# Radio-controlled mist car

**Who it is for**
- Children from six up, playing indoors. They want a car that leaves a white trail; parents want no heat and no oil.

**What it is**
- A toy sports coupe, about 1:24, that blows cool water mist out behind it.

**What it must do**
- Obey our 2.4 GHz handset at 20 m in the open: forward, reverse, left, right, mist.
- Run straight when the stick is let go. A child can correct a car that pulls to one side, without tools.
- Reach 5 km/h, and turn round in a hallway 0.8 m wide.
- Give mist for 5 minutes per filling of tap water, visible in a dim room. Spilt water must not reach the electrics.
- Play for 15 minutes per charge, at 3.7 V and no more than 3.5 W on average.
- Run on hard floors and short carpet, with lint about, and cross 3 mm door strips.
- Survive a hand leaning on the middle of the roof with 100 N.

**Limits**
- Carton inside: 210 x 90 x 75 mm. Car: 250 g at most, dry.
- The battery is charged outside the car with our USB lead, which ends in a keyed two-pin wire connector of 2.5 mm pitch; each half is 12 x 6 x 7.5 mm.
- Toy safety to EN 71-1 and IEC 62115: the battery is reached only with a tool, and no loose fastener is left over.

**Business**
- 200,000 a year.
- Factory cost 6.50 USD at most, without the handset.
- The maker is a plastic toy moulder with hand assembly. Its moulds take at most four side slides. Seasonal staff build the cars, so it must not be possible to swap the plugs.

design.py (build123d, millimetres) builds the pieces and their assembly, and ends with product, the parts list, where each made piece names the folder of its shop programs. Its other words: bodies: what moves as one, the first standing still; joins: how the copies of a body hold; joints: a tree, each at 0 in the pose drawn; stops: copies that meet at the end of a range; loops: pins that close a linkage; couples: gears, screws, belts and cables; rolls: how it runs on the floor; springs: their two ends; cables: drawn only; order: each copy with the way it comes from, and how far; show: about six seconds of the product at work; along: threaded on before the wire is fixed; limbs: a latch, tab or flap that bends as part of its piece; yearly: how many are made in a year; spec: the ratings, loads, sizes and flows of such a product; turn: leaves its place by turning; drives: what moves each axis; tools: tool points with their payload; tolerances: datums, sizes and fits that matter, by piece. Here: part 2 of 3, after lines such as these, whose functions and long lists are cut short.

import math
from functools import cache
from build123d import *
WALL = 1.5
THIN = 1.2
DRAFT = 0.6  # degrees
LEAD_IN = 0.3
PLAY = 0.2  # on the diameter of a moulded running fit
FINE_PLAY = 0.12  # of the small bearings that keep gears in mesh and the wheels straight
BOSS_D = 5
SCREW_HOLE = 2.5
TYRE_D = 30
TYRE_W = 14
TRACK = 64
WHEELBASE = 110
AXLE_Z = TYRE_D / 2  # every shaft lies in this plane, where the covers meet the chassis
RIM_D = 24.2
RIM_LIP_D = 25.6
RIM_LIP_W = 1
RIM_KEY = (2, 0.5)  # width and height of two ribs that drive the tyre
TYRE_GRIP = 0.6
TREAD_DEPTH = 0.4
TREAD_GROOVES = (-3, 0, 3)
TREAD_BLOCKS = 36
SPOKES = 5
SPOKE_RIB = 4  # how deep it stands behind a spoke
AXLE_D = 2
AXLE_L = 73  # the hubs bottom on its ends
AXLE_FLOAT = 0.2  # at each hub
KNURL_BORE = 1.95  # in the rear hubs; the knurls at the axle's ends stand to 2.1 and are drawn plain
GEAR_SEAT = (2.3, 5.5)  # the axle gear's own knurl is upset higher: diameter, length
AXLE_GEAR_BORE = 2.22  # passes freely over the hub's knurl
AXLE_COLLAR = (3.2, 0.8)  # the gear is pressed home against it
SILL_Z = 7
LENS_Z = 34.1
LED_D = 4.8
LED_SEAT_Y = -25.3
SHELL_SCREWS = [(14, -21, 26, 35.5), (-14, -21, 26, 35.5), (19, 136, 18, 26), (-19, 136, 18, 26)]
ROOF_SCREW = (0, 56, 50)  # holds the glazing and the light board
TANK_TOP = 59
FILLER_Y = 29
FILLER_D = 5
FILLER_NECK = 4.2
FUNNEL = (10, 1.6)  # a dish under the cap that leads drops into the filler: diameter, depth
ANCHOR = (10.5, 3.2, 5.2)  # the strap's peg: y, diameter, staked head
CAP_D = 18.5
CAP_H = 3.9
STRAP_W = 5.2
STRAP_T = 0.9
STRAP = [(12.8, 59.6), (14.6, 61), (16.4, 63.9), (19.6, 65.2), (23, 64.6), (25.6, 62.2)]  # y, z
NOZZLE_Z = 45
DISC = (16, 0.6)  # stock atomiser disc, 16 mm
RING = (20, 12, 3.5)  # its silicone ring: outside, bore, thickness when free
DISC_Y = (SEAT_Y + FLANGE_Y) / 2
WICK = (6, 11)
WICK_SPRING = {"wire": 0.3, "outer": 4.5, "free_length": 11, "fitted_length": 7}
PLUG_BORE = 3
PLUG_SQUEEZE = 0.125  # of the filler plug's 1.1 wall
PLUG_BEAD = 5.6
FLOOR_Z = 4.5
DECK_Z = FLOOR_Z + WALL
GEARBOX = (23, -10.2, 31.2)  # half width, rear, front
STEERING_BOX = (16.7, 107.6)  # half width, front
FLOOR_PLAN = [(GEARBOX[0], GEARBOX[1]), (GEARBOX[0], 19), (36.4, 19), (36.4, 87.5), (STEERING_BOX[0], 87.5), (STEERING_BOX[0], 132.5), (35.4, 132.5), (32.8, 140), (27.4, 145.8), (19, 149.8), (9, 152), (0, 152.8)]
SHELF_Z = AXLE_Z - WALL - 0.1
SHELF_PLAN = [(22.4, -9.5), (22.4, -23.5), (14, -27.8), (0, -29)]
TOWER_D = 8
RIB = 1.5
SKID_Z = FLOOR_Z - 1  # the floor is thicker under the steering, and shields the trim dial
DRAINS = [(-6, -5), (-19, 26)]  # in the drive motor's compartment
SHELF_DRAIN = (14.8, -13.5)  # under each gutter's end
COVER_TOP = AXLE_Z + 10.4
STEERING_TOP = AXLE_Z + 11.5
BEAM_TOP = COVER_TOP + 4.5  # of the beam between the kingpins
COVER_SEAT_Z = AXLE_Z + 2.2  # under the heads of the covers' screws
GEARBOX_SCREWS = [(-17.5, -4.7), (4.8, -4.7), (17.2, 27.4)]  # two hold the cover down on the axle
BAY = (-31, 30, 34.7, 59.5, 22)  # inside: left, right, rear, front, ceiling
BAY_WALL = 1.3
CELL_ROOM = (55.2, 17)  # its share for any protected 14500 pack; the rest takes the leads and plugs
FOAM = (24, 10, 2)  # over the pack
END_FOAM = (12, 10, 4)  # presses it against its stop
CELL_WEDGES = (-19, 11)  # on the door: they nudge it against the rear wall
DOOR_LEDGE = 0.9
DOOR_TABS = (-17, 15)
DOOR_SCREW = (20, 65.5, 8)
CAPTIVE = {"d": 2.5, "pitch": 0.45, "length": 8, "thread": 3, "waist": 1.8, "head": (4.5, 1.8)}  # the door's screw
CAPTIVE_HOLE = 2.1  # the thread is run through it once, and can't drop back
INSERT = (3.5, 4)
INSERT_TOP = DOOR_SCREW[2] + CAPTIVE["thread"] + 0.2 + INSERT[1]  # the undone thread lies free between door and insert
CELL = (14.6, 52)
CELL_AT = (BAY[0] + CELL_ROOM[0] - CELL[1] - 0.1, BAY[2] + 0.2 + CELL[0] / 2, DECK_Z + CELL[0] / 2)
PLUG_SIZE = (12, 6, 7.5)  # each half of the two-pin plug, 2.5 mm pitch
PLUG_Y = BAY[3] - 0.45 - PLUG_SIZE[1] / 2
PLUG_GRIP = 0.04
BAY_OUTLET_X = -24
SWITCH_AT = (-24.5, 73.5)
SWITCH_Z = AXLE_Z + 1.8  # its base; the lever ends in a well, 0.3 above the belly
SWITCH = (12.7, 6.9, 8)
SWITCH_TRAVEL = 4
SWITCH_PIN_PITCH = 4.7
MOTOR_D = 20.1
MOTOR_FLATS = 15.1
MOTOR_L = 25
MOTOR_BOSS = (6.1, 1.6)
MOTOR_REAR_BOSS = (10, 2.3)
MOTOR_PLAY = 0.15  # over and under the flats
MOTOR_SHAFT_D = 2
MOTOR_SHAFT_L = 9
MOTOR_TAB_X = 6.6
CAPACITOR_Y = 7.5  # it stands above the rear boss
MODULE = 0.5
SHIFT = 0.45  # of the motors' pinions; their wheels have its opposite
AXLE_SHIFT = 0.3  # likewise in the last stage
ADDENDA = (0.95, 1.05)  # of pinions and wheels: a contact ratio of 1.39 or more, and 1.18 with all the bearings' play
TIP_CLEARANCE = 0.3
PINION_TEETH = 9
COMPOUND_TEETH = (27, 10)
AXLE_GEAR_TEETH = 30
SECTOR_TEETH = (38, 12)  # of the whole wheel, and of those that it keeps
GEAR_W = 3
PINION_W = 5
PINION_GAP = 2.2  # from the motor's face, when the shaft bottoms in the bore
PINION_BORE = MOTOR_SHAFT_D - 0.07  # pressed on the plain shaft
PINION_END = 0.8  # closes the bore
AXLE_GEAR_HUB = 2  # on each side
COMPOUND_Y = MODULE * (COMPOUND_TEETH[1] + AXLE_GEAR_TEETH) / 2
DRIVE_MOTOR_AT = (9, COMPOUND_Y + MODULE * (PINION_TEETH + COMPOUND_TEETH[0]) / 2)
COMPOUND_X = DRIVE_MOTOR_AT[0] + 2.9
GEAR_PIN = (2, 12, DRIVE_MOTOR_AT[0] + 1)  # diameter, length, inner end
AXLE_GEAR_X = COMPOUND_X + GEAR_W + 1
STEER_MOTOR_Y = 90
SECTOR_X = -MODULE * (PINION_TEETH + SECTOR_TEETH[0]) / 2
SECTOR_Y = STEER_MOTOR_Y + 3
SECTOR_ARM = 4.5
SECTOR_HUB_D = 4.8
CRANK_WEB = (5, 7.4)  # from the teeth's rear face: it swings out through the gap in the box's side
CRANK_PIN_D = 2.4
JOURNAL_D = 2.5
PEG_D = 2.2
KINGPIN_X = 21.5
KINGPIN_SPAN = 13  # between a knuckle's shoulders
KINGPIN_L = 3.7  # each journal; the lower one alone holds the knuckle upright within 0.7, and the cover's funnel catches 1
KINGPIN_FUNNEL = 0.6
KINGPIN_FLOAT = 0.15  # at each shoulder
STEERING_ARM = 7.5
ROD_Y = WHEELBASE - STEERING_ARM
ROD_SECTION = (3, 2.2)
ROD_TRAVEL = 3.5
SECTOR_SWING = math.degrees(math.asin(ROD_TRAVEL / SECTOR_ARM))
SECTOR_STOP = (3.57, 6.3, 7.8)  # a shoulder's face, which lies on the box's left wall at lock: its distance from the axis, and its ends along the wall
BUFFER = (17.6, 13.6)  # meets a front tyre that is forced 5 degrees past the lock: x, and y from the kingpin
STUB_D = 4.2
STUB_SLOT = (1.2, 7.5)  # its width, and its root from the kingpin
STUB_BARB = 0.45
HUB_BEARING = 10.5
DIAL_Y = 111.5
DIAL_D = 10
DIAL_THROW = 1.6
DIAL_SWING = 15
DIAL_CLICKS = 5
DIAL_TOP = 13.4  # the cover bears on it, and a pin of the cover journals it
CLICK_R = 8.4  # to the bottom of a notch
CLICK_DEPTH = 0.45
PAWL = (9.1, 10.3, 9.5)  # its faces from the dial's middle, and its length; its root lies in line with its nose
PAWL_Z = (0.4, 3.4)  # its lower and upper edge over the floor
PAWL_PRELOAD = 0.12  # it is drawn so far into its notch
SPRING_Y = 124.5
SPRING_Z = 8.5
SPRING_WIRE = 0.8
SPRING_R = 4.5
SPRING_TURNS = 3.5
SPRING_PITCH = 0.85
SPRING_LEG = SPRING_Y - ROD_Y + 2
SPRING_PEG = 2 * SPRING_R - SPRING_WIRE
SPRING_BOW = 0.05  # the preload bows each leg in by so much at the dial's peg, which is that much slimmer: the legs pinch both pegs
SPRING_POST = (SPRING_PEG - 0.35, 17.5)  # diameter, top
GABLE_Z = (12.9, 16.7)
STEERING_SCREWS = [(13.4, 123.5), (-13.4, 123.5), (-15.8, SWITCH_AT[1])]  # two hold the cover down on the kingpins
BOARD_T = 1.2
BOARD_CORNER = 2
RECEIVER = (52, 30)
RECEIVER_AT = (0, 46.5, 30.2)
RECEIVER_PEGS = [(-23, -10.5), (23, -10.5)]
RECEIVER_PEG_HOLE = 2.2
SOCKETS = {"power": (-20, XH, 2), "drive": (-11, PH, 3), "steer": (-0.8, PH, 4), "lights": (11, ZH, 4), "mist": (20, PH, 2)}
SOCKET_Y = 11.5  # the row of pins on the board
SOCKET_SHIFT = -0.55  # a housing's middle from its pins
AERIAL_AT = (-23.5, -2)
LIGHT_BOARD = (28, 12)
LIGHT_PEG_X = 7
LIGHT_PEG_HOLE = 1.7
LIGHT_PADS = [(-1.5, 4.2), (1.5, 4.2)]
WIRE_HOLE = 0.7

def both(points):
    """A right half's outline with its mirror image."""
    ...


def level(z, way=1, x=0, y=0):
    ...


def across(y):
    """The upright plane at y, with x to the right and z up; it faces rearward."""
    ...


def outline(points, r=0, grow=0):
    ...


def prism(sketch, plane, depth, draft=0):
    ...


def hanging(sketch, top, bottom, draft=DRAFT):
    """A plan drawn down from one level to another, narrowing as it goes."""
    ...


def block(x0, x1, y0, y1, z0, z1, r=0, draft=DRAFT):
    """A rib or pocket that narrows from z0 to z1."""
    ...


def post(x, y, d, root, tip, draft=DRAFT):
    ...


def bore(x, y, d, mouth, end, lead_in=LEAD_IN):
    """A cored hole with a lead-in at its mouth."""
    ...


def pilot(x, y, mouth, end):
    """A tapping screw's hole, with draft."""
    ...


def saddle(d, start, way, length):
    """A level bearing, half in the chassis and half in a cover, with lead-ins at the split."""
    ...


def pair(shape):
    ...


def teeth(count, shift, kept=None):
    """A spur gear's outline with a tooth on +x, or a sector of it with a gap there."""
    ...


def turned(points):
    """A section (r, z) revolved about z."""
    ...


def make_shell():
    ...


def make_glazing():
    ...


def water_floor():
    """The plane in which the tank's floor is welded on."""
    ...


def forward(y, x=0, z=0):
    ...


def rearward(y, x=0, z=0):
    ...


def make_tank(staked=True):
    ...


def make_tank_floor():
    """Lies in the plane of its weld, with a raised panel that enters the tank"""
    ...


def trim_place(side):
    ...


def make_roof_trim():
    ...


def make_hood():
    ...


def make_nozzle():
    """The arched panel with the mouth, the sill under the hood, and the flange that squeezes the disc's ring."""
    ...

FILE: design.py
def make_disc_ring():
    """Drawn free: seat and flange squeeze it"""
    outside, inside, thick, slot = RING[0] / 2, RING[1] / 2, RING[2] / 2, DISC[1] / 2
    half = [(outside, thick - 0.9), (outside - 1.3, thick), (inside + 0.9, thick), (inside, thick - 0.6), (inside, slot), (DISC[0] / 2, slot)]
    return turned([*half, *((r, -z) for r, z in reversed(half))])


def make_atomiser_disc():
    """A ceramic ring on a stainless diaphragm, with the perforated dimple in its middle"""
    with BuildPart() as disc:
        Cylinder(DISC[0] / 2, DISC[1])
        with Locations((0, 0, DISC[1] / 2)):
            Cylinder(3.9, DISC[1], mode=Mode.SUBTRACT)
            Cone(2, 1.2, DISC[1] * 0.8, align=(Align.CENTER, Align.CENTER, Align.MAX))
    return disc.part


def make_wick():
    with BuildPart() as wick:
        Cylinder(WICK[0] / 2, WICK[1], align=(Align.CENTER, Align.CENTER, Align.MIN))
        chamfer(wick.edges().filter_by(GeomType.CIRCLE), LEAD_IN)
    return wick.part


def make_wick_spring():
    with BuildPart() as spring:
        with BuildSketch():
            Circle(WICK_SPRING["outer"] / 2)
            Circle(WICK_SPRING["outer"] / 2 - WICK_SPRING["wire"], mode=Mode.SUBTRACT)
        extrude(amount=WICK_SPRING["fitted_length"])
    return spring.part


def make_filler_plug():
    """Cap, strap and eye in one; its origin is the filler's mouth."""
    r, stem, eye_y = CAP_D / 2, FILLER_D / 2 + PLUG_SQUEEZE, ANCHOR[0] - FILLER_Y
    tip = -FILLER_NECK - 1.3  # its bead catches under the neck
    with BuildPart() as plug:
        with BuildSketch(Plane.XZ) as section:
            add(outline([(0, tip), (stem - 0.35, tip), (PLUG_BEAD / 2, tip + 0.9), (stem, -FILLER_NECK), (stem, 0.2 - FUNNEL[1]), (stem + 0.5, 0.6 - FUNNEL[1]), (stem + 0.7, 2.3), (r - 3.4, 2.3), (r - 2.2, 0), (r, 0), (r, 2), (r - 2.6, CAP_H), (0, CAP_H)]))
            fillet(section.vertices().filter_by(lambda v: v.X > r - 3 and v.Y > 1), 1.8)
            fillet(section.vertices().group_by(Axis.X)[-1].sort_by(Axis.Y)[0], 0.8)
        revolve(axis=Axis.Z)
        with BuildSketch(Plane.YZ):
            with BuildLine():
                middle = Spline([(y - FILLER_Y, z - TANK_TOP) for y, z in STRAP], tangents=[(1, 0.1), (0.5, -1)], mode=Mode.PRIVATE)
                top, underside = (Spline([middle @ (k / 12) + Vector(0, 0, side * STRAP_T / 2).cross(middle % (k / 12)) for k in range(13)]) for side in (1, -1))
                for end in (0, 1):
                    Line(top @ end, underside @ end)
            make_face()
        extrude(amount=STRAP_W / 2, both=True)
        add(post(0, eye_y, ANCHOR[1] + 2.8, 0, THIN, 0))
        add(post(0, eye_y, ANCHOR[1], 0, THIN + 0.5, 0), mode=Mode.SUBTRACT)
        add(post(0, 0, PLUG_BORE - 0.15, tip, CAP_H - 1.2), mode=Mode.SUBTRACT)
        add(post(0, 0, 1, 0, CAP_H, 0), mode=Mode.SUBTRACT)  # lets air in, and is too fine for the water's 19 mm of head to run out
    return plug.part


def make_rear_led():
    """A straw-hat LED; its flange bears on z = 0."""
    with BuildPart() as led:
        Cylinder(LED_D / 2, 4.2, align=(Align.CENTER, Align.CENTER, Align.MIN))
        fillet(led.edges().sort_by(Axis.Z)[-1], 2.2)
        Cylinder(LED_D / 2 + 0.5, 0.8, align=(Align.CENTER, Align.CENTER, Align.MAX))
        with Locations((-1.27, 0, 0), (1.27, 0, 0)):
            Box(0.5, 0.5, 2.4, align=(Align.CENTER, Align.CENTER, Align.MAX))
    return led.part


# Chassis and covers

DRIVE_PLACE = Pos(*DRIVE_MOTOR_AT)  # a motor's face, with its shaft along x
STEER_PLACE = Pos(0, STEER_MOTOR_Y) * Rot(0, 0, 90)


def motor_cradle():
    """Ribs under a 130 motor's flat and a wall for its rear bearing."""
    with BuildPart() as cradle:
        add(block(-MOTOR_L - 1.5, -MOTOR_L - 0.1, 0.3 - MOTOR_TAB_X, MOTOR_TAB_X - 0.3, FLOOR_Z, AXLE_Z))
        for x in (-17, -5):
            add(block(x, x + THIN, -6, 6, FLOOR_Z, AXLE_Z - MOTOR_FLATS / 2 - MOTOR_PLAY))
    return cradle.part


def motor_hump():
    r = MOTOR_D / 2 + 0.25
    with BuildPart() as hump:
        add(block(-MOTOR_L - 1.5, 1.5, -r - 1.4, r + 1.4, AXLE_Z, AXLE_Z + MOTOR_FLATS / 2 + MOTOR_PLAY + THIN))
        chamfer(hump.edges().filter_by(Axis.X).group_by(Axis.Z)[-1], 3)
    return hump.part


def motor_pocket(grow=0):
    r = MOTOR_D / 2 + 0.25 + grow
    with BuildPart() as pocket:
        add(block(-MOTOR_L - 0.1 - grow, 0.1 + grow, -r, r, AXLE_Z, AXLE_Z + MOTOR_FLATS / 2 + MOTOR_PLAY + grow))
        chamfer(pocket.edges().filter_by(Axis.X).group_by(Axis.Z)[-1], 2.3 + grow / 2)
    return pocket.part


def terminal_windows(place):
    return [place * block(-MOTOR_L - 3.4, -MOTOR_L + 0.6, side * (MOTOR_TAB_X - 0.6), side * (MOTOR_TAB_X + 1.8), COVER_TOP, AXLE_Z) for side in (-1, 1)]


def gear_room(grow=0):
    half, rear, _ = GEARBOX
    x, y = DRIVE_MOTOR_AT
    with BuildPart() as room:
        add(block(x + WALL - grow, half - 1.4 + grow, rear + 1.4 - grow, y + 3.3 + grow, AXLE_Z, COVER_TOP - 1.3 + grow))
        fillet(room.edges().filter_by(Axis.X).group_by(Axis.Z)[-1], 4.7 + grow)
    return room.part


def steering_room(grow=0):
    half = STEERING_BOX[0]
    return block(-half + THIN - grow, half - THIN + grow, STEER_MOTOR_Y + WALL - grow, WHEELBASE - 0.7 + grow, AXLE_Z, STEERING_TOP - 1.3 + grow)


def kingpin_arms():
    root = STEERING_BOX[0] - THIN / 2
    with BuildSketch() as plan:
        for side in (-1, 1):
            with Locations((side * KINGPIN_X, WHEELBASE)):
                Circle(2.5)
            with Locations((side * (KINGPIN_X + root) / 2, WHEELBASE)):
                Rectangle(KINGPIN_X - root, 5)
    return plan.sketch


def tab_windows():
    return [block(x - 3.3, x + 3.3, BAY[2] - WALL - 0.05, BAY[2] + 1, FLOOR_Z, DECK_Z + 2.6) for x in DOOR_TABS]


def bay_outlet():
    """A hatch in the bay's roof, through which the ready-made harness's socket is lowered, and a notch that grips its two leads."""
    front, ceiling = BAY[3:]
    half = PLUG_SIZE[0] / 2 + 0.4
    return [
        block(BAY_OUTLET_X - half, BAY_OUTLET_X + half, PLUG_Y - PLUG_SIZE[1] / 2 - 0.4, front - 0.1, ceiling + WALL, ceiling - 0.1, 0.5),
        block(BAY_OUTLET_X - 1.1, BAY_OUTLET_X + 1.1, front - 1, front + WALL + 0.1, ceiling + WALL, ceiling - 1.5),
    ]


def sector_pit():
    return block(THIN + 0.2 - STEERING_BOX[0], SECTOR_X + 5, SECTOR_Y - 0.5, SECTOR_Y + GEAR_W + 0.5, DECK_Z, SKID_Z + 1.3)


def motor_saddles():
    return [saddle(d + 0.1, (x, 0, AXLE_Z), (1, 0, 0), 2.4) for (d, _), x in ((MOTOR_BOSS, -0.4), (MOTOR_REAR_BOSS, -MOTOR_L - 2))]


def gearbox_saddles():
    d, length, x = GEAR_PIN
    return [*(DRIVE_PLACE * seat for seat in motor_saddles()), saddle(AXLE_D + FINE_PLAY, (-GEARBOX[0] - 1, 0, AXLE_Z), (1, 0, 0), 2 * GEARBOX[0] + 2), saddle(d, (x - 0.05, COMPOUND_Y, AXLE_Z), (1, 0, 0), length + 0.1)]


def gear_pin_pads(z0, z1):
    x = DRIVE_MOTOR_AT[0]
    return [block(a, b, COMPOUND_Y - 2.5, COMPOUND_Y + 2.5, z0, z1) for a, b in ((x + 0.4, COMPOUND_X - 0.2), (COMPOUND_X + GEAR_W + PINION_W + 0.2, GEARBOX[0] - 0.4))]


def steering_saddles():
    return [*(STEER_PLACE * seat for seat in motor_saddles()), saddle(JOURNAL_D + FINE_PLAY, (SECTOR_X, STEER_MOTOR_Y, AXLE_Z), (0, 1, 0), STEERING_BOX[1] + 0.5 - STEER_MOTOR_Y)]


def arm_gaps(z0, z1):
    """Gaps in the steering box's sides for the knuckles' arms."""
    return pair(block(STEERING_BOX[0] - THIN - 0.4, STEERING_BOX[0] + 1, ROD_Y - 5, ROD_Y + 3, z0, z1))


def polar(r, angle):
    return r * math.cos(math.radians(angle)), r * math.sin(math.radians(angle))


def wedge(r0, r1, a0, a1):
    return outline([polar(r0, a0), polar(r1, a0), polar(r1, a1), polar(r0, a1)])


def click_rack():
    """An arc of notches for the trim dial's pawl."""
    step = DIAL_SWING / (DIAL_CLICKS - 1)
    turns = range(-DIAL_CLICKS, DIAL_CLICKS + 1)
    notches = [polar(CLICK_R + CLICK_DEPTH * (k % 2), 180 + k * step) for k in turns]
    return outline([*notches, *(polar(CLICK_R - THIN, 180 + k * step) for k in turns[::-DIAL_CLICKS])])


def door_plan(grow):
    left, right, rear, front, _ = BAY
    x, y, _ = DOOR_SCREW
    with BuildSketch() as plan:
        add(outline([(left - DOOR_LEDGE - grow, rear - grow), (right + DOOR_LEDGE + grow, rear - grow), (right + DOOR_LEDGE + grow, front + DOOR_LEDGE + grow), (left - DOOR_LEDGE - grow, front + DOOR_LEDGE + grow)]))
        with Locations((x, y)):
            Circle(4 + grow)
            Rectangle(8 + 2 * grow, y - front, align=(Align.CENTER, Align.MAX))
    return plan.sketch


def switch_slot(grow, z0, z1):
    (x, y), (length, width, _) = SWITCH_AT, SWITCH
    return block(x - width / 2 - grow, x + width / 2 + grow, y - length / 2 - grow, y + length / 2 + grow, z0, z1)


def make_chassis():
    half, rear, front = GEARBOX
    box_half, box_front = STEERING_BOX
    left, right, bay_rear, bay_front, ceiling = BAY
    with BuildPart() as chassis:
        add(prism(outline(both(FLOOR_PLAN)), level(FLOOR_Z), WALL, DRAFT))
        # Sills, mudguards and the wall behind the grille
        sill, y0, y1 = FLOOR_PLAN[2][0] - 0.3, FLOOR_PLAN[2][1] + 0.3, FLOOR_PLAN[3][1] - 0.3
        with BuildPart():
            add(block(-sill, sill, y0, y1, FLOOR_Z, SILL_Z + 3, 1.5))
            add(block(-sill + RIB, sill - RIB, y0 + RIB, y1 - RIB, SILL_Z + 3, FLOOR_Z), mode=Mode.SUBTRACT)
            add([block(-half + 0.7, half - 0.7, y0 - 1, y0 + 2, FLOOR_Z, AXLE_Z, draft=0), block(-11, 11, y1 - 2, y1 + 1, FLOOR_Z, AXLE_Z, draft=0)], mode=Mode.SUBTRACT)
        with BuildPart():
            nose = both(FLOOR_PLAN[6:])
            add(prism(outline(nose, grow=-0.3), level(FLOOR_Z), 10, 4))
            add(prism(outline(nose, grow=-2.2), level(FLOOR_Z), 10, DRAFT), mode=Mode.SUBTRACT)
            split(bisect_by=across(FLOOR_PLAN[6][1] + 3), keep=Keep.BOTTOM)
        # Gearbox
        with BuildPart():
            add(block(-half, half, rear, front, FLOOR_Z, AXLE_Z))
            add(block(-half + THIN + 0.1, half - THIN - 0.1, rear + THIN + 0.1, front - THIN - 0.1, AXLE_Z, FLOOR_Z), mode=Mode.SUBTRACT)
        add(block(DRIVE_MOTOR_AT[0], DRIVE_MOTOR_AT[0] + WALL, rear + 0.5, front - 0.5, FLOOR_Z, AXLE_Z))
        add(gear_pin_pads(FLOOR_Z, AXLE_Z))
        add([place * motor_cradle() for place in (DRIVE_PLACE, STEER_PLACE)])
        # The shelf under the tail, and the towers for the shell's screws
        add(prism(outline(both(SHELF_PLAN)), level(SHELF_Z), WALL))
        add(prism(outline([(rear, FLOOR_Z), (rear + 0.7, FLOOR_Z), (rear + 0.7, SHELF_Z), (rear - 0.6, SHELF_Z)]), Plane.YZ.offset(-SHELF_PLAN[0][0]), 2 * SHELF_PLAN[0][0]))
        x, y = SHELL_SCREWS[0][:2]
        with BuildPart():  # gussets under the rear towers
            for dx in (-3.6, 3.6):
                add(pair(block(x + dx - RIB / 2, x + dx + RIB / 2, y - 3, rear + 0.5, SHELF_Z + 0.5, FLOOR_Z)))
            split(bisect_by=Plane((0, rear, FLOOR_Z + 1), z_dir=(0, SHELF_Z - FLOOR_Z - 1, rear - y + 2)))
        add(pair(block(box_half - RIB, box_half, box_front - 1, SHELL_SCREWS[-1][1], FLOOR_Z, AXLE_Z)))  # rails to the front towers
        for x in (RIB / 2 - half, DRIVE_MOTOR_AT[0] + WALL / 2, half - RIB / 2):  # tie the gearbox to the battery bay
            add(block(x - RIB / 2, x + RIB / 2, front - 0.8, bay_rear - 0.5, FLOOR_Z, AXLE_Z))
        for x, y, joint, _ in SHELL_SCREWS:
            root = SHELF_Z if y < 0 else FLOOR_Z
            add(post(x, y, TOWER_D, root, joint + 1))
            add([post(x, y, TOWER_D - 2.6, root, joint - WALL), bore(x, y, BOSS_D + PLAY, joint + 1, joint), post(x, y, SCREW_HOLE, root, joint, 0)], mode=Mode.SUBTRACT)
        # Steering box
        with BuildPart():
            add(block(-box_half, box_half, STEER_MOTOR_Y, box_front, FLOOR_Z, AXLE_Z))
            add([block(-box_half + THIN + 0.1, box_half - THIN - 0.1, STEER_MOTOR_Y + WALL, ROD_Y + 3.1, AXLE_Z, FLOOR_Z), block(SECTOR_X + 2.9, -SECTOR_X - 2.9, ROD_Y, box_front + 1, AXLE_Z, FLOOR_Z)], mode=Mode.SUBTRACT)
            add(arm_gaps(AXLE_Z, SPRING_Z), mode=Mode.SUBTRACT)
            add(block(-20, 20, ROD_Y - ROD_SECTION[0] / 2 - 0.15, ROD_Y + ROD_SECTION[0] / 2 + 0.15, AXLE_Z, FLOOR_Z, draft=0), mode=Mode.SUBTRACT)
        add(pair(block(MOTOR_D / 2 + 0.2, MOTOR_D / 2 + 1.6, bay_front + 0.5, STEER_MOTOR_Y + 0.7, FLOOR_Z, AXLE_Z)))
        skid = [(STEER_MOTOR_Y - 2.5, FLOOR_Z), (STEER_MOTOR_Y + WALL, SKID_Z), (DIAL_Y + 8.5, SKID_Z), (DIAL_Y + 12.5, FLOOR_Z)]
        add(prism(outline(skid), Plane.YZ.offset(-box_half), 2 * box_half))
        add(sector_pit(), mode=Mode.SUBTRACT)
        for y in (WHEELBASE - BUFFER[1] - 0.4, WHEELBASE + BUFFER[1]):
            add(pair(block(box_half - 0.7, BUFFER[0], y - 1.4, y + 1.4, FLOOR_Z, AXLE_Z)))
        with BuildSketch(level(FLOOR_Z, 1, 0, WHEELBASE)):
            with Locations((KINGPIN_X - 3.5, 0), (3.5 - KINGPIN_X, 0)):
                SlotCenterToCenter(7, 5)
        extrude(amount=2.6)
        eye_z = AXLE_Z - KINGPIN_SPAN / 2 - KINGPIN_FLOAT
        add(pair(post(KINGPIN_X, WHEELBASE, 4.85, DECK_Z, eye_z)))
        add(pair(bore(KINGPIN_X, WHEELBASE, JOURNAL_D + FINE_PLAY, eye_z, FLOOR_Z)), mode=Mode.SUBTRACT)
        # The trim dial's eye, stops, notches and scale, and the spring's seat
        add(bore(0, DIAL_Y, DIAL_D + FINE_PLAY, DECK_Z, SKID_Z), mode=Mode.SUBTRACT)
        for side in (-1, 1):
            add(prism(wedge(DIAL_D / 2 + 1.6, DIAL_D / 2 + 3.4, 20 + side * (10 + DIAL_SWING), 20 + side * (25 + DIAL_SWING)), level(DECK_Z, 1, 0, DIAL_Y), THIN))
        add(prism(click_rack(), level(DECK_Z, 1, 0, DIAL_Y), PAWL_Z[1] - PAWL_Z[0]))
        with BuildSketch(level(SKID_Z, 1, 0, DIAL_Y)):
            with PolarLocations(DIAL_D / 2 + 1.8, 3, 90 - DIAL_SWING, 2 * DIAL_SWING, endpoint=True):
                Rectangle(2, 0.6)
        extrude(amount=0.3, mode=Mode.SUBTRACT)
        with BuildPart() as spring_post:
            d, top = SPRING_POST
            add([post(0, SPRING_Y, 2 * SPRING_R + 1, DECK_Z - 0.5, SPRING_Z), post(0, SPRING_Y, d, SPRING_Z, top)])
            chamfer(spring_post.edges().sort_by(Axis.Z)[-1], 0.5)
            add(post(0, SPRING_Y, d - 2 * THIN - 0.2, top, DECK_Z), mode=Mode.SUBTRACT)
        for x, y in GEARBOX_SCREWS:  # ties the boss to its wall
            add(block(x - 1, x + 1, y, rear + 0.5 if y < 0 else front - 0.5, FLOOR_Z, AXLE_Z))
        for x, y in GEARBOX_SCREWS + STEERING_SCREWS:
            add(post(x, y, BOSS_D, FLOOR_Z + 0.5, AXLE_Z + 0.8))
            add(pilot(x, y, AXLE_Z + 0.8, DECK_Z), mode=Mode.SUBTRACT)
        # Switch pocket, over a well for the finger
        x, y = SWITCH_AT
        ledge = SWITCH_Z - SWITCH[2]
        add([switch_slot(2.9, FLOOR_Z + 0.5, ledge), switch_slot(1.5, ledge, AXLE_Z)])
        add([switch_slot(0.2, AXLE_Z, ledge), switch_slot(1.6, FLOOR_Z, ledge - THIN), block(x - 2, x + 2, y - 4.5, y + 4.5, FLOOR_Z, ledge)], mode=Mode.SUBTRACT)
        add([post(x, y, 2.5, FLOOR_Z, DECK_Z, 0) for x, y in DRAINS] + pair(post(*SHELF_DRAIN, 3.4, SHELF_Z, SHELF_Z + WALL, 0)), mode=Mode.SUBTRACT)
        # Battery bay, with the receiver's posts on its roof
        add(block(left - BAY_WALL, right + BAY_WALL, bay_rear - BAY_WALL, bay_front + BAY_WALL, FLOOR_Z, ceiling + THIN))
        add(prism(door_plan(WALL), level(FLOOR_Z), 2 * WALL, DRAFT))
        x, y, seat = DOOR_SCREW
        add([post(x, y, 10.4, FLOOR_Z + 0.5, seat + WALL), post(x, y, 2 * INSERT[0], seat, INSERT_TOP)])
        add([prism(door_plan(0), level(FLOOR_Z), WALL, DRAFT), post(x, y, 7.9, FLOOR_Z, seat)], mode=Mode.SUBTRACT)
        add([bore(x, y, CAPTIVE["d"] + LEAD_IN, seat, INSERT_TOP - INSERT[1]), bore(x, y, INSERT[0], INSERT_TOP, INSERT_TOP - INSERT[1])], mode=Mode.SUBTRACT)
        with BuildPart(mode=Mode.SUBTRACT):
            cell_end, partition = left + CELL_ROOM[0], bay_rear + CELL_ROOM[1]
            add(block(left, right, bay_rear, bay_front, FLOOR_Z, ceiling))
            add(block(-16, 14, partition, PLUG_Y - PLUG_SIZE[1] / 2 - 0.05, ceiling, DECK_Z + 2), mode=Mode.SUBTRACT)
            add(block(cell_end, cell_end + WALL, bay_rear - 1, bay_rear + 6, ceiling, DECK_Z + 2), mode=Mode.SUBTRACT)  # stop for the cell
            for x in (-8, 6):  # ribs over the plugs
                add(block(x, x + WALL, partition + 0.5, bay_front + 1, ceiling, DECK_Z + PLUG_SIZE[2] + 0.1), mode=Mode.SUBTRACT)
        add(tab_windows() + bay_outlet(), mode=Mode.SUBTRACT)
        x, y, z = RECEIVER_AT
        add(post(x, y, BOSS_D, ceiling + 0.5, z))
        add(pilot(x, y, z, ceiling + 0.9), mode=Mode.SUBTRACT)
        add(block(x - 16, x + 20, y + SOCKET_Y - 2.4 - WALL, y + SOCKET_Y - 2.4, ceiling + 0.5, z))
        for dx, dy in RECEIVER_PEGS:
            add([post(x + dx, y + dy, 3, ceiling + 0.5, z), post(x + dx, y + dy, 1.8, z, z + BOARD_T + 0.6, 3)])
        add(gearbox_saddles() + steering_saddles(), mode=Mode.SUBTRACT)
    return chassis.part


def screw_pads(places):
    return [post(x, y, BOSS_D + 2.4, AXLE_Z, COVER_SEAT_Z) for x, y in places]


def screw_seats(places):
    """Sockets for the chassis's bosses, which locate a cover, and the screws' holes."""
    return [hole for x, y in places for hole in (bore(x, y, BOSS_D + PLAY, AXLE_Z, AXLE_Z + 0.8), post(x, y, SCREW_HOLE, AXLE_Z, COVER_SEAT_Z, 0))]


def make_gearbox_cover():
    half, rear, front = GEARBOX
    x, y = DRIVE_MOTOR_AT
    with BuildPart() as cover:
        add(block(-half + 0.1, half - 0.1, rear + 0.1, front + 0.2, AXLE_Z, AXLE_Z + 1.4))
        add(DRIVE_PLACE * motor_hump())
        with BuildPart() as gear_hump:
            add(block(x + 0.1, half - 0.1, rear + 0.1, y + 4.6, AXLE_Z, COVER_TOP))
            fillet(gear_hump.edges().filter_by(Axis.X).group_by(Axis.Z)[-1], 6)
        add(block(-half + 0.1, x + 1, rear + 0.1, y - MOTOR_D / 2 - 1, AXLE_Z, COVER_SEAT_Z))  # a thicker deck that bears on the axle
        with BuildSketch(Plane.YZ.offset(-half + 0.4)):  # tunnel over the axle
            with Locations((0, AXLE_Z)):
                Circle(AXLE_D / 2 + 2)
                Rectangle(10, 10, align=(Align.CENTER, Align.MAX), mode=Mode.SUBTRACT)
        extrude(amount=half + x)
        add(screw_pads(GEARBOX_SCREWS[2:]))
        with BuildPart(mode=Mode.SUBTRACT):
            add(gear_room())
            add(gear_pin_pads(COVER_TOP, AXLE_Z), mode=Mode.SUBTRACT)
        add([DRIVE_PLACE * motor_pocket(), *terminal_windows(DRIVE_PLACE)], mode=Mode.SUBTRACT)
        add(block(-half - 1, x - MOTOR_L - 1.55, y - 8, y + 8, COVER_TOP, AXLE_Z), mode=Mode.SUBTRACT)  # an open notch for the capacitor and the leads
        add(gearbox_saddles() + screw_seats(GEARBOX_SCREWS), mode=Mode.SUBTRACT)
    return cover.part


def switch_relief():
    """The room under the steering cover's fork, which holds the switch down."""
    x, y = SWITCH_AT
    return block(x - 6, x + SWITCH[1] / 2 + 0.4, y - 9, y + 9, AXLE_Z, SWITCH_Z)


def make_steering_cover():
    half = STEERING_BOX[0]
    (switch_x, switch_y), eye_z = SWITCH_AT, AXLE_Z + KINGPIN_SPAN / 2 + KINGPIN_FLOAT
    screw_y = STEERING_SCREWS[0][1]
    with BuildPart() as cover:
        add(STEER_PLACE * motor_hump())
        with BuildPart():  # the box's sides run on as gussets to the front screws
            add(block(-half, half, STEER_MOTOR_Y + 0.1, screw_y, AXLE_Z, STEERING_TOP))
            add(block(-half + RIB, half - RIB, WHEELBASE, screw_y + 1, STEERING_TOP, AXLE_Z + 1), mode=Mode.SUBTRACT)
            split(bisect_by=Plane((0, screw_y - 2, COVER_SEAT_Z), z_dir=(0, 1.2, 1)), keep=Keep.BOTTOM)
        with BuildPart():  # the beam between the kingpins
            add(block(-KINGPIN_X, KINGPIN_X, WHEELBASE - 0.9, WHEELBASE + 0.9, AXLE_Z, BEAM_TOP))
            add(pair(block(half - THIN / 2, KINGPIN_X + 1, WHEELBASE - 2, WHEELBASE + 2, AXLE_Z, STEERING_TOP - 0.7, draft=0)), mode=Mode.SUBTRACT)
        with BuildSketch(level(AXLE_Z)):
            add(outline(both([(half - 0.5, WHEELBASE), (half - 0.5, screw_y + 2), (4, SPRING_Y + SPRING_R + 1.5)])))  # over the dial and the spring
            add(outline([(switch_x + 4.5, switch_y - 6.2), (-11, switch_y - 6.2), (-11, switch_y + 7.7), (switch_x + 4.5, switch_y + 7.7)]))
        extrude(amount=1.4)
        with BuildPart():  # a fork over the switch, open to the rear for its soldered leads
            add(block(switch_x - 4.2, switch_x + 5.3, switch_y - 6.4, switch_y + 7.9, AXLE_Z, SWITCH_Z + 1.4, 0.5))
            add([switch_relief(), block(switch_x - 1.2, switch_x + 1.2, switch_y - 9, switch_y + 5.9, SWITCH_Z + 1.4, AXLE_Z, 1)], mode=Mode.SUBTRACT)
        add(prism(kingpin_arms(), level(STEERING_TOP - 1.4), 1.4))
        for end in (eye_z, BEAM_TOP):
            add(pair(post(KINGPIN_X, WHEELBASE, 4.85, STEERING_TOP - 0.7, end)))
        add(screw_pads(STEERING_SCREWS))
        coil_top = SPRING_Z + SPRING_WIRE + SPRING_TURNS * SPRING_PITCH + 0.2
        add(post(0, SPRING_Y, SPRING_PEG + 2.4, AXLE_Z + 0.5, coil_top))  # keeps the spring down
        with BuildPart() as dial_pin:  # holds the trim dial down and upright
            add([post(0, DIAL_Y, 4.2, AXLE_Z + 0.5, DIAL_TOP + 0.05), post(0, DIAL_Y, JOURNAL_D, AXLE_Z, DIAL_TOP - 3, 0)])
            chamfer(dial_pin.edges().sort_by(Axis.Z)[0], 0.5)
        with BuildPart(mode=Mode.SUBTRACT):
            add(steering_room())
            add(block(-half, SECTOR_X + 3, ROD_Y + 3, ROD_Y + 5, STEERING_TOP, AXLE_Z), mode=Mode.SUBTRACT)  # the sector's front bearing
        add([STEER_PLACE * motor_pocket(), *terminal_windows(STEER_PLACE)], mode=Mode.SUBTRACT)
        add(arm_gaps(AXLE_Z, AXLE_Z + 2), mode=Mode.SUBTRACT)
        add(pair(bore(KINGPIN_X, WHEELBASE, JOURNAL_D + FINE_PLAY, eye_z, STEERING_TOP, KINGPIN_FUNNEL)) + pair(post(KINGPIN_X, WHEELBASE, JOURNAL_D + FINE_PLAY, BEAM_TOP, STEERING_TOP)), mode=Mode.SUBTRACT)
        add([*steering_saddles(), *screw_seats(STEERING_SCREWS), post(0, SPRING_Y, SPRING_PEG, coil_top, COVER_SEAT_Z)], mode=Mode.SUBTRACT)
    return cover.part


def make_battery_door():
    x, y, seat = DOOR_SCREW
    rear = BAY[2]
    with BuildPart() as door:
        add(prism(door_plan(-0.25), level(FLOOR_Z), WALL, DRAFT))
        add(post(x, y, 7.1, FLOOR_Z + 0.5, seat))
        add([post(x, y, CAPTIVE["head"][0] + 0.3, FLOOR_Z, seat - 1.4), post(x, y, CAPTIVE_HOLE, FLOOR_Z, seat, 0)], mode=Mode.SUBTRACT)
        for tab in DOOR_TABS:
            add(prism(outline([(rear + 1.6, DECK_Z), (rear + 1.6, DECK_Z + THIN), (rear - 2.7, DECK_Z + THIN), (rear - 3.1, DECK_Z + 0.8), (rear - 3.1, DECK_Z)]), Plane.YZ.offset(tab - 3), 6))
        toe = CELL_AT[1] + CELL[0] / 2 * math.tan(math.radians(22.5)) + 0.15
        for rib in CELL_WEDGES:
            add(prism(outline([(toe, DECK_Z), (toe + 4.3, DECK_Z), (toe + 4.1, DECK_Z + 3), (toe + 3, DECK_Z + 3)]), Plane.YZ.offset(rib), THIN))
        with BuildSketch(level(FLOOR_Z)):  # grip
            with Locations((x, BAY[3] - 6)):
                with GridLocations(0, 2.5, 1, 4):
                    SlotOverall(12, 1)
        extrude(amount=0.3, mode=Mode.SUBTRACT)
    return door.part

# Drive train and wheels

def make_pinion():
    depth, r = MOTOR_SHAFT_L - PINION_GAP, PINION_BORE / 2
    with BuildPart() as pinion:
        add(prism(teeth(PINION_TEETH, SHIFT), Plane.XY, depth + PINION_END))
        add(turned([(0, 0), (r + 0.2, 0), (r, LEAD_IN), (r, depth), (0, depth)]), mode=Mode.SUBTRACT)
    return pinion.part


def dish(outer, inner, face, way):
    """A ring that cores a gear's web."""
    return turned([(inner, face), (inner + 0.2, face + way * 0.8), (outer - 0.2, face + way * 0.8), (outer, face)])


def make_compound_gear():
    with BuildPart() as gear:
        add(prism(teeth(COMPOUND_TEETH[0], -SHIFT), Plane.XY, GEAR_W))
        add([dish(4.9, 3.4, GEAR_W, -1), dish(4.9, 2.3, 0, 1)], mode=Mode.SUBTRACT)
        add(prism(teeth(COMPOUND_TEETH[1], AXLE_SHIFT), Plane.XY.offset(GEAR_W), PINION_W))
        add(bore(0, 0, GEAR_PIN[0] + FINE_PLAY, 0, GEAR_W + PINION_W), mode=Mode.SUBTRACT)
    return gear.part


def make_axle_gear():
    with BuildPart() as gear:
        add(prism(teeth(AXLE_GEAR_TEETH, -AXLE_SHIFT), Plane.XY, GEAR_W))
        add([dish(5.5, 2.5, GEAR_W, -1), dish(5.5, 2.5, 0, 1)], mode=Mode.SUBTRACT)
        add([post(0, 0, 4.6, 1, -AXLE_GEAR_HUB), post(0, 0, 4.6, 2, GEAR_W + AXLE_GEAR_HUB)])
        add(bore(0, 0, AXLE_GEAR_BORE, -AXLE_GEAR_HUB, GEAR_W + AXLE_GEAR_HUB), mode=Mode.SUBTRACT)
    return gear.part


def axle_profile():
    """Radius and place along the axle: wire, collar, the gear's seat with its lead-in, wire."""
    r, end, seat, collar = AXLE_D / 2, AXLE_L / 2, GEAR_SEAT[0] / 2, AXLE_COLLAR[0] / 2
    stop = AXLE_GEAR_X - AXLE_GEAR_HUB
    upset = [(r, stop - AXLE_COLLAR[1]), (collar, stop - AXLE_COLLAR[1]), (collar, stop), (seat, stop), (seat, stop + GEAR_SEAT[1]), (r, stop + GEAR_SEAT[1] + 0.5)]
    return [(0, -end), (r - LEAD_IN, -end), (r, LEAD_IN - end), *upset, (r, end - LEAD_IN), (r - LEAD_IN, end), (0, end)]


def make_rear_axle():
    """Hardened, and knurled under the gear and both hubs."""
    with BuildPart() as axle:
        add(turned(axle_profile()))
    return axle.part


def wheel_disc():
    """Rim and spokes; z runs outward from the tyre's inner face."""
    r, lip, face = RIM_D / 2, TYRE_W - RIM_LIP_W, TYRE_W - 1.2
    bead = [(r - THIN + 0.1, 0.1), (r + 0.1, 0.1), (r + 0.4, RIM_LIP_W - 0.3), (r + 0.4, RIM_LIP_W), (r, RIM_LIP_W)]  # the tyre is stretched over it
    with BuildPart() as wheel:
        add(turned([*bead, (r, lip), (RIM_LIP_D / 2, lip), (RIM_LIP_D / 2, TYRE_W - 0.1), (r - 0.8, TYRE_W - 0.1), (r - 1.3, face), (0, face + 0.5), (0, face - 1), (r - THIN - 0.05, face - WALL)]))
        add(pair(block(r - 0.4, r + RIM_KEY[1], -RIM_KEY[0] / 2, RIM_KEY[0] / 2, RIM_LIP_W + 1, lip, draft=0)))
        with BuildSketch(level(face - 2)):
            with PolarLocations(0, SPOKES):
                add(outline([(5, -1.5), (9.2, -4.4), (10.3, 0), (9.2, 4.4), (5, 1.5)], 0.6))
        extrude(amount=4, mode=Mode.SUBTRACT)
        with PolarLocations(0, SPOKES, 180 / SPOKES):
            add(block(1.8, r - 0.7, -THIN / 2, THIN / 2, face - 0.7, face - WALL - SPOKE_RIB))
    return wheel.part


def make_rear_hub():
    inner = GEARBOX[0] + AXLE_FLOAT - (TRACK - TYRE_W) / 2
    with BuildPart() as hub:
        add(wheel_disc())
        add([post(0, 0, 4.6, TYRE_W - 2, inner), post(0, 0, 5, TYRE_W - 2, TYRE_W - 0.2, 15)])
        add(bore(0, 0, KNURL_BORE, inner, AXLE_L / 2 - (TRACK - TYRE_W) / 2), mode=Mode.SUBTRACT)
    return hub.part


def make_front_hub():
    with BuildPart() as hub:
        add(wheel_disc())
        add([post(0, 0, STUB_D + 2.8, TYRE_W - 2, 0), post(0, 0, STUB_D + 4.2, TYRE_W - 2, HUB_BEARING - THIN)])
        add([bore(0, 0, STUB_D + FINE_PLAY + 0.18, 0, 1), post(0, 0, STUB_D + FINE_PLAY, 0, HUB_BEARING + 0.1), post(0, 0, STUB_D + 2 * STUB_BARB + 0.6, TYRE_W, HUB_BEARING)], mode=Mode.SUBTRACT)
    return hub.part


def make_tyre():
    r, seat, half, lip = TYRE_D / 2, (RIM_D - TYRE_GRIP) / 2, TYRE_W / 2, RIM_LIP_D / 2 + 0.05
    side = [(seat, half - RIM_LIP_W), (lip, half - RIM_LIP_W), (lip, half), (r - 1.3, half), (r - 0.35, half - 0.7), (r, half - 2)]
    with BuildPart() as tyre:
        add(turned([*side, *((a, -z) for a, z in reversed(side))]))
        Box(RIM_D + 2 * RIM_KEY[1], RIM_KEY[0], TYRE_W, mode=Mode.SUBTRACT)
        for z in TREAD_GROOVES:
            add(turned([(r + 0.1, z - 0.6), (r - TREAD_DEPTH, z - 0.2), (r - TREAD_DEPTH, z + 0.2), (r + 0.1, z + 0.6)]), mode=Mode.SUBTRACT)
        for way in (-1, 1):
            with BuildSketch(level(way * (TREAD_GROOVES[-1] + 1), way)):
                with PolarLocations(r + 0.3, TREAD_BLOCKS):
                    Rectangle(2, 0.8)
            extrude(amount=half, mode=Mode.SUBTRACT)
    return tyre.part


# Steering

def crank_plan():
    with BuildSketch() as plan:
        with Locations((0, SECTOR_ARM / 2)):
            SlotCenterToCenter(SECTOR_ARM, CRANK_PIN_D + 0.3, rotation=90)
    return plan.sketch


def stop_shoulders():
    """One beside each end tooth, inside the root circle: they stop the motor, and keep the teeth off the wall."""
    gap, near, far = SECTOR_STOP
    count, kept = SECTOR_TEETH
    root, end_tooth = MODULE * (count / 2 - SHIFT - ADDENDA[0] - TIP_CLEARANCE), (kept - 1) * 180 / count
    face = [Vector(along, gap).rotate(Axis.Z, 90 - SECTOR_SWING) for along in (far, near)]
    corners = [polar(SECTOR_HUB_D / 2 - 0.1, end_tooth), polar(root, end_tooth), *((p.X, p.Y) for p in face)]
    return [outline([(x, side * y) for x, y in corners]) for side in (-1, 1)]


def make_sector():
    """z runs forward from the teeth's rear face; the crank pin's arm hangs along +y."""
    rear, shoulder, end = STEER_MOTOR_Y + WALL + 0.15 - SECTOR_Y, ROD_Y + 2.85 - SECTOR_Y, STEERING_BOX[1] - 0.2 - SECTOR_Y
    with BuildPart() as sector:
        add([prism(teeth(SECTOR_TEETH[0], -SHIFT, SECTOR_TEETH[1]), Plane.XY, GEAR_W), post(0, 0, SECTOR_HUB_D, 0, CRANK_WEB[1], 0)])
        add([prism(plan, Plane.XY, GEAR_W) for plan in stop_shoulders()])
        add(prism(crank_plan(), level(CRANK_WEB[0]), CRANK_WEB[1] - CRANK_WEB[0]))
        add([post(0, 0, 3.6, 0, rear), post(0, 0, JOURNAL_D, 0, STEER_MOTOR_Y + 0.2 - SECTOR_Y, 0), post(0, 0, 3.1, GEAR_W, shoulder), post(0, 0, JOURNAL_D, shoulder, end, 0)])
        add(post(0, SECTOR_ARM, CRANK_PIN_D, CRANK_WEB[1], ROD_Y + 1.6 - SECTOR_Y))
    return sector.part


def make_tie_rod():
    """Its origin lies on the chassis's floor, under its middle."""
    width, height = ROD_SECTION
    shoulder, fork_top = AXLE_Z - THIN - 0.25 - DECK_Z, AXLE_Z - 1.95 - DECK_Z
    stop, lug = STEERING_BOX[0] + ROD_TRAVEL, 3.2
    with BuildPart() as rod:
        with BuildSketch(level(0.05)):
            Rectangle(2 * KINGPIN_X, width)
            with Locations((stop + lug / 2, 0), (-stop - lug / 2, 0)):  # stop lugs
                Rectangle(lug, width + 1.6)
        extrude(amount=height - 0.05)
        add(pair(post(KINGPIN_X, 0, 3.2, height, shoulder)) + pair(post(KINGPIN_X, 0, PEG_D, shoulder, shoulder + 2.9, 0)))
        chamfer(rod.edges().group_by(Axis.Z)[-1], LEAD_IN)
        for side in (-1, 1):  # fork for the sector's crank pin
            add(block(SECTOR_X + side * (CRANK_PIN_D + PLAY) / 2, SECTOR_X + side * (CRANK_PIN_D / 2 + 1.3), -width / 2, width / 2, height, fork_top))
        with BuildPart():  # the spring's peg, with a gable that spreads the legs as they come down
            eaves, ridge = (z - DECK_Z for z in GABLE_Z)
            add(block(-SPRING_PEG / 2, SPRING_PEG / 2, -0.9, 0.9, height, ridge, 0.8))
            add(prism(outline(both([(SPRING_R, 0), (SPRING_R, eaves - 0.4), (0.25, ridge)])), across(2), 4), mode=Mode.INTERSECT)
    return rod.part


def make_knuckle():
    """For the right wheel; turned over, it serves the left."""
    collar = (TRACK - TYRE_W) / 2 - KINGPIN_X - 0.15
    neck, r = collar + HUB_BEARING + 0.3, STUB_D / 2
    with BuildPart() as knuckle:
        for way in (-1, 1):
            add([post(0, 0, 3.6, 0, way * KINGPIN_SPAN / 2), post(0, 0, JOURNAL_D, 0, way * (KINGPIN_SPAN / 2 + KINGPIN_L), 0)])
            add(block(0, collar, -THIN, THIN, 0, way * (r + 1.4)))  # the hub's thrust face
        chamfer([knuckle.edges().sort_by(Axis.Z)[k] for k in (0, -1)], 0.4)
        with BuildPart():  # stub axle, tapered like the hub's bore, with a split mushroom end
            add(Plane.YZ * turned([(0, 0), (1.5, 0), (r + (neck - 2) * math.tan(math.radians(DRAFT)), 2), (r, neck), (0, neck)]))
            with BuildPart():
                add(Plane.YZ * turned([(0, neck), (r + STUB_BARB, neck), (r + STUB_BARB, neck + 0.4), (r - 0.3, neck + 2), (0, neck + 2)]))
                Box(40, 10, 2.8, mode=Mode.INTERSECT)
            with BuildSketch(level(-3, 1, STUB_SLOT[1] + 6)):
                SlotOverall(12, STUB_SLOT[0])
            extrude(amount=6, mode=Mode.SUBTRACT)
        with BuildSketch(level(-THIN)):  # steering arm
            add(outline([(-1.6, 0), (1.6, 0), (2.3, -STEERING_ARM - 1.3), (-2.3, -STEERING_ARM - 1.3)]))
            with Locations((0, -STEERING_ARM - 1.3)):
                Circle(2.3)
            with Locations((0, -STEERING_ARM - 0.55)):
                SlotCenterToCenter(1.5, PEG_D + FINE_PLAY, rotation=90, mode=Mode.SUBTRACT)
        extrude(amount=2 * THIN)
    return knuckle.part


def make_trim_dial():
    """Clicks round between the floor's eye and the cover's pin; its eccentric peg sets where the spring's legs rest."""
    r, (inner, outer, length) = DIAL_D / 2, PAWL
    foot, top = SKID_Z + 0.2 - DECK_Z, DIAL_TOP - DECK_Z
    with BuildPart() as dial:
        add(turned([(0, 0), (r - THIN, 0), (r - THIN, foot), (r - LEAD_IN, foot), (r, foot + LEAD_IN), (r, 0), (r + 1.1, 0), (r + 1.1, THIN), (0, THIN)]))
        add(prism(wedge(r, r + 3.2, 10, 30), Plane.XY, THIN))  # stop lug
        bracket = [(-inner, length), (-2.6, 1.2), (-1.2, 2), (0.4 - inner, length + 1.4), (-outer, length + 1.4)]
        nose = [(-outer, -0.85), (-inner, -0.85), (PAWL_PRELOAD - CLICK_R, 0), (-inner, 0.85)]
        add(prism(outline([*bracket, *nose]), level(PAWL_Z[0]), PAWL_Z[1] - PAWL_Z[0]))  # pawl
        add(hanging(outline([(-0.9, -r + 0.6), (0.9, -r + 0.6), (0.9, 1.5), (0.45, r - 0.6), (-0.45, r - 0.6), (-0.9, 1.5)]), 0, foot, 1))  # finger lever, sunk in the skid
        with BuildPart() as peg:
            add(post(0, -DIAL_THROW, SPRING_PEG - 2 * SPRING_BOW - 0.1, THIN, top))
            chamfer(peg.edges().sort_by(Axis.Z)[-1], LEAD_IN)
        add([bore(0, 0, JOURNAL_D + FINE_PLAY, top, THIN), block(-2.1, 2.1, -4.2, -2.4, top, THIN, 0.85)], mode=Mode.SUBTRACT)
    return dial.part


def make_centring_spring():
    """A hairpin spring whose legs straddle the dial's and the tie rod's pegs."""
    with BuildPart() as spring:
        with BuildLine() as path:
            coil = Helix(SPRING_PITCH, SPRING_TURNS * SPRING_PITCH, SPRING_R)
            Line((SPRING_R, -SPRING_LEG, 0), coil @ 0)
            Line(coil @ 1, coil @ 1 + Vector(0, -SPRING_LEG, 0))
        with BuildSketch(forward(-SPRING_LEG, SPRING_R)):
            Circle(SPRING_WIRE / 2)
        sweep(path=path.wire())
    return spring.part


# Boards

def pin_x(name, n):
    """Where a socket's pin n stands on the receiver."""
    x, series, ways = SOCKETS[name]
    return x + (n - (ways + 1) / 2) * series["pitch"]


def make_receiver_board():
    with BuildPart() as board:
        with BuildSketch():
            RectangleRounded(*RECEIVER, BOARD_CORNER)
            Circle(SCREW_HOLE / 2, mode=Mode.SUBTRACT)
            with Locations(*RECEIVER_PEGS):
                Circle(RECEIVER_PEG_HOLE / 2, mode=Mode.SUBTRACT)
            with Locations(AERIAL_AT):
                Circle(WIRE_HOLE / 2, mode=Mode.SUBTRACT)
            for name, (_, series, ways) in SOCKETS.items():
                with Locations(*[(pin_x(name, n + 1), SOCKET_Y) for n in range(ways)]):
                    Circle(series["hole"] / 2, mode=Mode.SUBTRACT)
        extrude(amount=BOARD_T)
    return board.part


def make_light_board():
    with BuildPart() as board:
        with BuildSketch():
            RectangleRounded(*LIGHT_BOARD, BOARD_CORNER)
            Circle(SCREW_HOLE / 2, mode=Mode.SUBTRACT)
            with Locations((-LIGHT_PEG_X, 0), (LIGHT_PEG_X, 0)):
                Circle(LIGHT_PEG_HOLE / 2, mode=Mode.SUBTRACT)
            with Locations(*LIGHT_PADS):
                Circle(WIRE_HOLE / 2, mode=Mode.SUBTRACT)
        extrude(amount=BOARD_T)
    return board.part


# Bought parts

def make_motor():
    """Its face lies on z = 0, with the shaft toward +z and the flats toward y."""
    with BuildPart() as motor:
        for less, top, length in ((0, 0, MOTOR_L - 5), (1, 5 - MOTOR_L, 5)):  # can, end cap
            with BuildSketch(Plane.XY.offset(top)):
                Circle((MOTOR_D - less) / 2)
                Rectangle(MOTOR_D, MOTOR_FLATS - less, mode=Mode.INTERSECT)
            extrude(amount=-length)
        fillet(motor.faces().sort_by(Axis.Z)[-1].edges(), 0.9)
        add([post(0, 0, MOTOR_BOSS[0], 0, MOTOR_BOSS[1], 0), post(0, 0, MOTOR_REAR_BOSS[0], -MOTOR_L, -MOTOR_L - MOTOR_REAR_BOSS[1], 0)])
        add(post(0, 0, MOTOR_SHAFT_D + 0.04, MOTOR_BOSS[1], -2.6, 0), mode=Mode.SUBTRACT)
        with Locations((-MOTOR_TAB_X, 0, -MOTOR_L), (MOTOR_TAB_X, 0, -MOTOR_L)):
            Box(0.4, 2, 3, align=(Align.CENTER, Align.CENTER, Align.MAX))
    return motor.part


def make_motor_shaft():
    with BuildPart() as shaft:
        add(post(0, 0, MOTOR_SHAFT_D, -2.5, MOTOR_SHAFT_L, 0))
        chamfer(shaft.edges().group_by(Axis.Z)[-1], 0.2)
    return shaft.part


def make_motor_capacitor():
    """Bridges a motor's terminals, over its rear bearing."""
    x = MOTOR_TAB_X - 0.45
    with BuildPart() as capacitor:
        with Locations((0, CAPACITOR_Y)):
            Cylinder(2.2, 1.7)
        fillet(capacitor.edges().filter_by(GeomType.CIRCLE), 0.7)
        with BuildLine() as legs:
            FilletPolyline((x, -1), (x, CAPACITOR_Y), (-x, CAPACITOR_Y), (-x, -1), radius=2)
        with BuildSketch(forward(-1, x)):
            Circle(0.25)
        sweep(path=legs.wire())
    return capacitor.part


def make_gear_pin():
    with BuildPart() as pin:
        add(post(0, 0, GEAR_PIN[0], 0, GEAR_PIN[1], 0))
        chamfer(pin.edges().filter_by(GeomType.CIRCLE), 0.2)
    return pin.part


def make_battery():
    with BuildPart() as pack:
        add(post(0, 0, CELL[0], 0, CELL[1], 0))
        fillet(pack.edges().filter_by(GeomType.CIRCLE), 1)
    return pack.part


def foam_block(size):
    """Drawn free: the pack squeezes it."""
    with BuildPart() as foam:
        Box(*size, align=(Align.CENTER, Align.CENTER, Align.MAX))
    return foam.part


def make_foam_pad():
    return foam_block(FOAM)


def make_end_pad():
    return foam_block(END_FOAM)


def make_battery_plug(grip=PLUG_GRIP):
    """Its keyed nose points to -x from the joint."""
    length, width, height = PLUG_SIZE
    with BuildPart() as plug:
        with Locations((0, 0, height / 2)):
            Box(length - 3, width, height, align=(Align.MIN, Align.CENTER, Align.CENTER))
            Box(6, width - 2.2 + grip, height - 2 + grip, align=(Align.MAX, Align.CENTER, Align.CENTER))
            with Locations((0, width / 2 - 0.9, 0)):
                Box(6, 0.6, 1.2, align=(Align.MAX, Align.CENTER, Align.CENTER))
    return plug.part


def make_battery_socket():
    length, width, height = PLUG_SIZE
    with BuildPart() as socket:
        with Locations((0, 0, height / 2)):
            Box(length, width, height, align=(Align.MAX, Align.CENTER, Align.CENTER))
        add(make_battery_plug(0), mode=Mode.SUBTRACT)
    return socket.part


def housing(name):
    _, series, ways = SOCKETS[name]
    return (ways - 1) * series["pitch"] + 2 * series["end"], series["width"], series["height"]


def plug_nose(name, grip):
    """In its socket's coordinates, with a key on one side."""
    length, width, height = housing(name)
    with BuildPart() as nose:
        with Locations((0, SOCKET_SHIFT, 1.5)):
            Box(length - 1.2 + grip, width - 1.4 + grip, height - 1.5, align=(Align.CENTER, Align.CENTER, Align.MIN))
            with Locations((0, width / 2, 0)):
                Box(1.2, 1, height - 1.5, align=(Align.CENTER, Align.MAX, Align.MIN))
    return nose.part


def upright_socket(name):
    _, series, ways = SOCKETS[name]
    with BuildPart() as socket:
        with Locations((0, SOCKET_SHIFT, 0)):
            Box(*housing(name), align=(Align.CENTER, Align.CENTER, Align.MIN))
        with GridLocations(series["pitch"], 0, ways, 1):
            Box(series["pin"], series["pin"], 3.4, align=(Align.CENTER, Align.CENTER, Align.MAX))
        add(plug_nose(name, 0), mode=Mode.SUBTRACT)
    return socket.part


def wire_plug(name):
    length, width, height = housing(name)
    with BuildPart() as plug:
        add(plug_nose(name, PLUG_GRIP))
        with Locations((0, SOCKET_SHIFT, height)):
            Box(length, width, SOCKETS[name][1]["mated"] - height, align=(Align.CENTER, Align.CENTER, Align.MIN))
    return plug.part


def make_power_socket():
    return upright_socket("power")


def make_power_plug():
    return wire_plug("power")


def make_drive_socket():
    return upright_socket("drive")


def make_drive_plug():
    return wire_plug("drive")


def make_steering_socket():
    return upright_socket("steer")


def make_steering_plug():
    return wire_plug("steer")


def make_light_socket():
    return upright_socket("lights")


def make_light_plug():
    return wire_plug("lights")


def make_board_socket():
    return upright_socket("mist")


def make_lead_plug():
    return wire_plug("mist")


def make_switch_body():
    length, width, height = SWITCH
    with BuildPart() as switch:
        with Locations((0, 0, height / 2)):
            Box(length - 0.4, width - 0.4, height)
        with Locations((0, 0, height / 2 + 0.4)):  # steel frame
            Box(length, width, height - 0.8)
        with Locations((0, 0, height)):
            Box(4.2 + SWITCH_TRAVEL, 3.2, 2, mode=Mode.SUBTRACT)
        with Locations(*[(k * SWITCH_PIN_PITCH, 0, -1.2) for k in (-1, 0, 1)]):
            Box(1.2, 0.4, 4)
    return switch.part


def make_switch_lever():
    with BuildPart() as lever:
        with Locations((-SWITCH_TRAVEL / 2, 0, SWITCH[2] - 0.95)):
            Box(4, 3, 4.95, align=(Align.CENTER, Align.CENTER, Align.MIN))
    return lever.part


def pan_screw(shank, d, head, high):
    with BuildPart() as screw:
        add(turned([*shank, (head / 2, 0), (head / 2, 0.55 * high), (head / 3, high), (0, high)]))
        for turn in (0, 90):  # cross recess
            with Locations(Location((0, 0, high), (0, 0, turn))):
                Box(1.05 * d, 0.22 * d, 1.1 * high, mode=Mode.SUBTRACT)
    return screw.part


def tapping_screw(d, length):
    return pan_screw([(0, -length), (0.1 * d, -length), (d / 2, 0.8 * d - length), (d / 2, 0)], d, 1.9 * d, 0.83 * d)


def make_door_screw():
    """Waisted between its head and its thread, so that it stays in the door."""
    r, waist, tip = CAPTIVE["d"] / 2, CAPTIVE["waist"] / 2, -CAPTIVE["length"]
    heel = tip + CAPTIVE["thread"]
    return pan_screw([(0, tip), (r - LEAD_IN, tip), (r, tip + LEAD_IN), (r, heel), (waist, heel), (waist, 0)], CAPTIVE["d"], *CAPTIVE["head"])


def make_door_insert():
    with BuildPart() as insert:
        with BuildSketch():
            Circle(INSERT[0] / 2)
            Circle(CAPTIVE["d"] / 2, mode=Mode.SUBTRACT)
        extrude(amount=-INSERT[1])
    return insert.part


def make_screw():
    return tapping_screw(2.3, 8)


def make_nozzle_screw():
    return tapping_screw(2, 8)


# Places

def on_axle(side, y, x=(TRACK - TYRE_W) / 2):
    return Pos(side * x, y, AXLE_Z) * Rot(0, side * 90, 0)


def along_x(x, y, turn=0):
    return Plane.YZ.offset(x).location * Pos(y, AXLE_Z) * Rot(0, 0, turn)


def from_below(x, y, z):
    return Pos(x, y, z) * Rot(180, 0, 0)


DRIVE_MOTOR = along_x(*DRIVE_MOTOR_AT)
STEER_MOTOR = forward(STEER_MOTOR_Y, 0, AXLE_Z).location
CAPACITOR = Pos(0, 0, -MOTOR_L - 2.5)
SWITCH_PLACE = Plane((*SWITCH_AT, SWITCH_Z), (0, 1, 0), (0, 0, -1)).location
SOCKET_PLACES = {name: Pos(*RECEIVER_AT) * Pos(x, SOCKET_Y, BOARD_T) for name, (x, *_) in SOCKETS.items()}
SPRING_FOOT = SPRING_Z + SPRING_WIRE / 2 + 0.05
LIGHT_BOARD_AT = (*ROOF_SCREW[:2], ROOF_SCREW[2] - THIN - BOARD_T)

if __name__ == "__main__":
    motor, shaft, pinion, capacitor, knuckle = make_motor(), make_motor_shaft(), make_pinion(), make_motor_capacitor(), make_knuckle()
    tyre, rear_hub, front_hub, trim = make_tyre(), make_rear_hub(), make_front_hub(), make_roof_trim()
    screw, nozzle_screw = make_screw(), make_nozzle_screw()
    assembly = Compound(children=[
        Location() * make_chassis(),  # Chassis-1
        Location() * make_shell(),  # Shell-1
        Location() * make_glazing(),  # Glazing-1
        Location() * make_tank(),  # Tank-1
        water_floor().location * make_tank_floor(),  # Tank floor-1
        Location() * make_hood(),  # Hood-1
        Location() * make_nozzle(),  # Nozzle-1
        *[trim_place(side) * trim for side in (1, -1)],  # Roof trim
        Pos(0, FILLER_Y, TANK_TOP) * make_filler_plug(),  # Filler plug-1
        rearward(DISC_Y, 0, NOZZLE_Z).location * make_disc_ring(),  # Disc ring-1
        rearward(DISC_Y, 0, NOZZLE_Z).location * make_atomiser_disc(),  # Atomiser disc-1
        forward(DISC_Y + DISC[1] / 2, 0, NOZZLE_Z).location * make_wick(),  # Wick-1
        forward(DISC_Y + DISC[1] / 2 + WICK[1], 0, NOZZLE_Z).location * make_wick_spring(),  # Wick spring-1
        rearward(LED_SEAT_Y, 0, LENS_Z).location * make_rear_led(),  # Rear LED-1
        Location() * make_gearbox_cover(),  # Gearbox cover-1
        Location() * make_steering_cover(),  # Steering cover-1
        Location() * make_battery_door(),  # Battery door-1
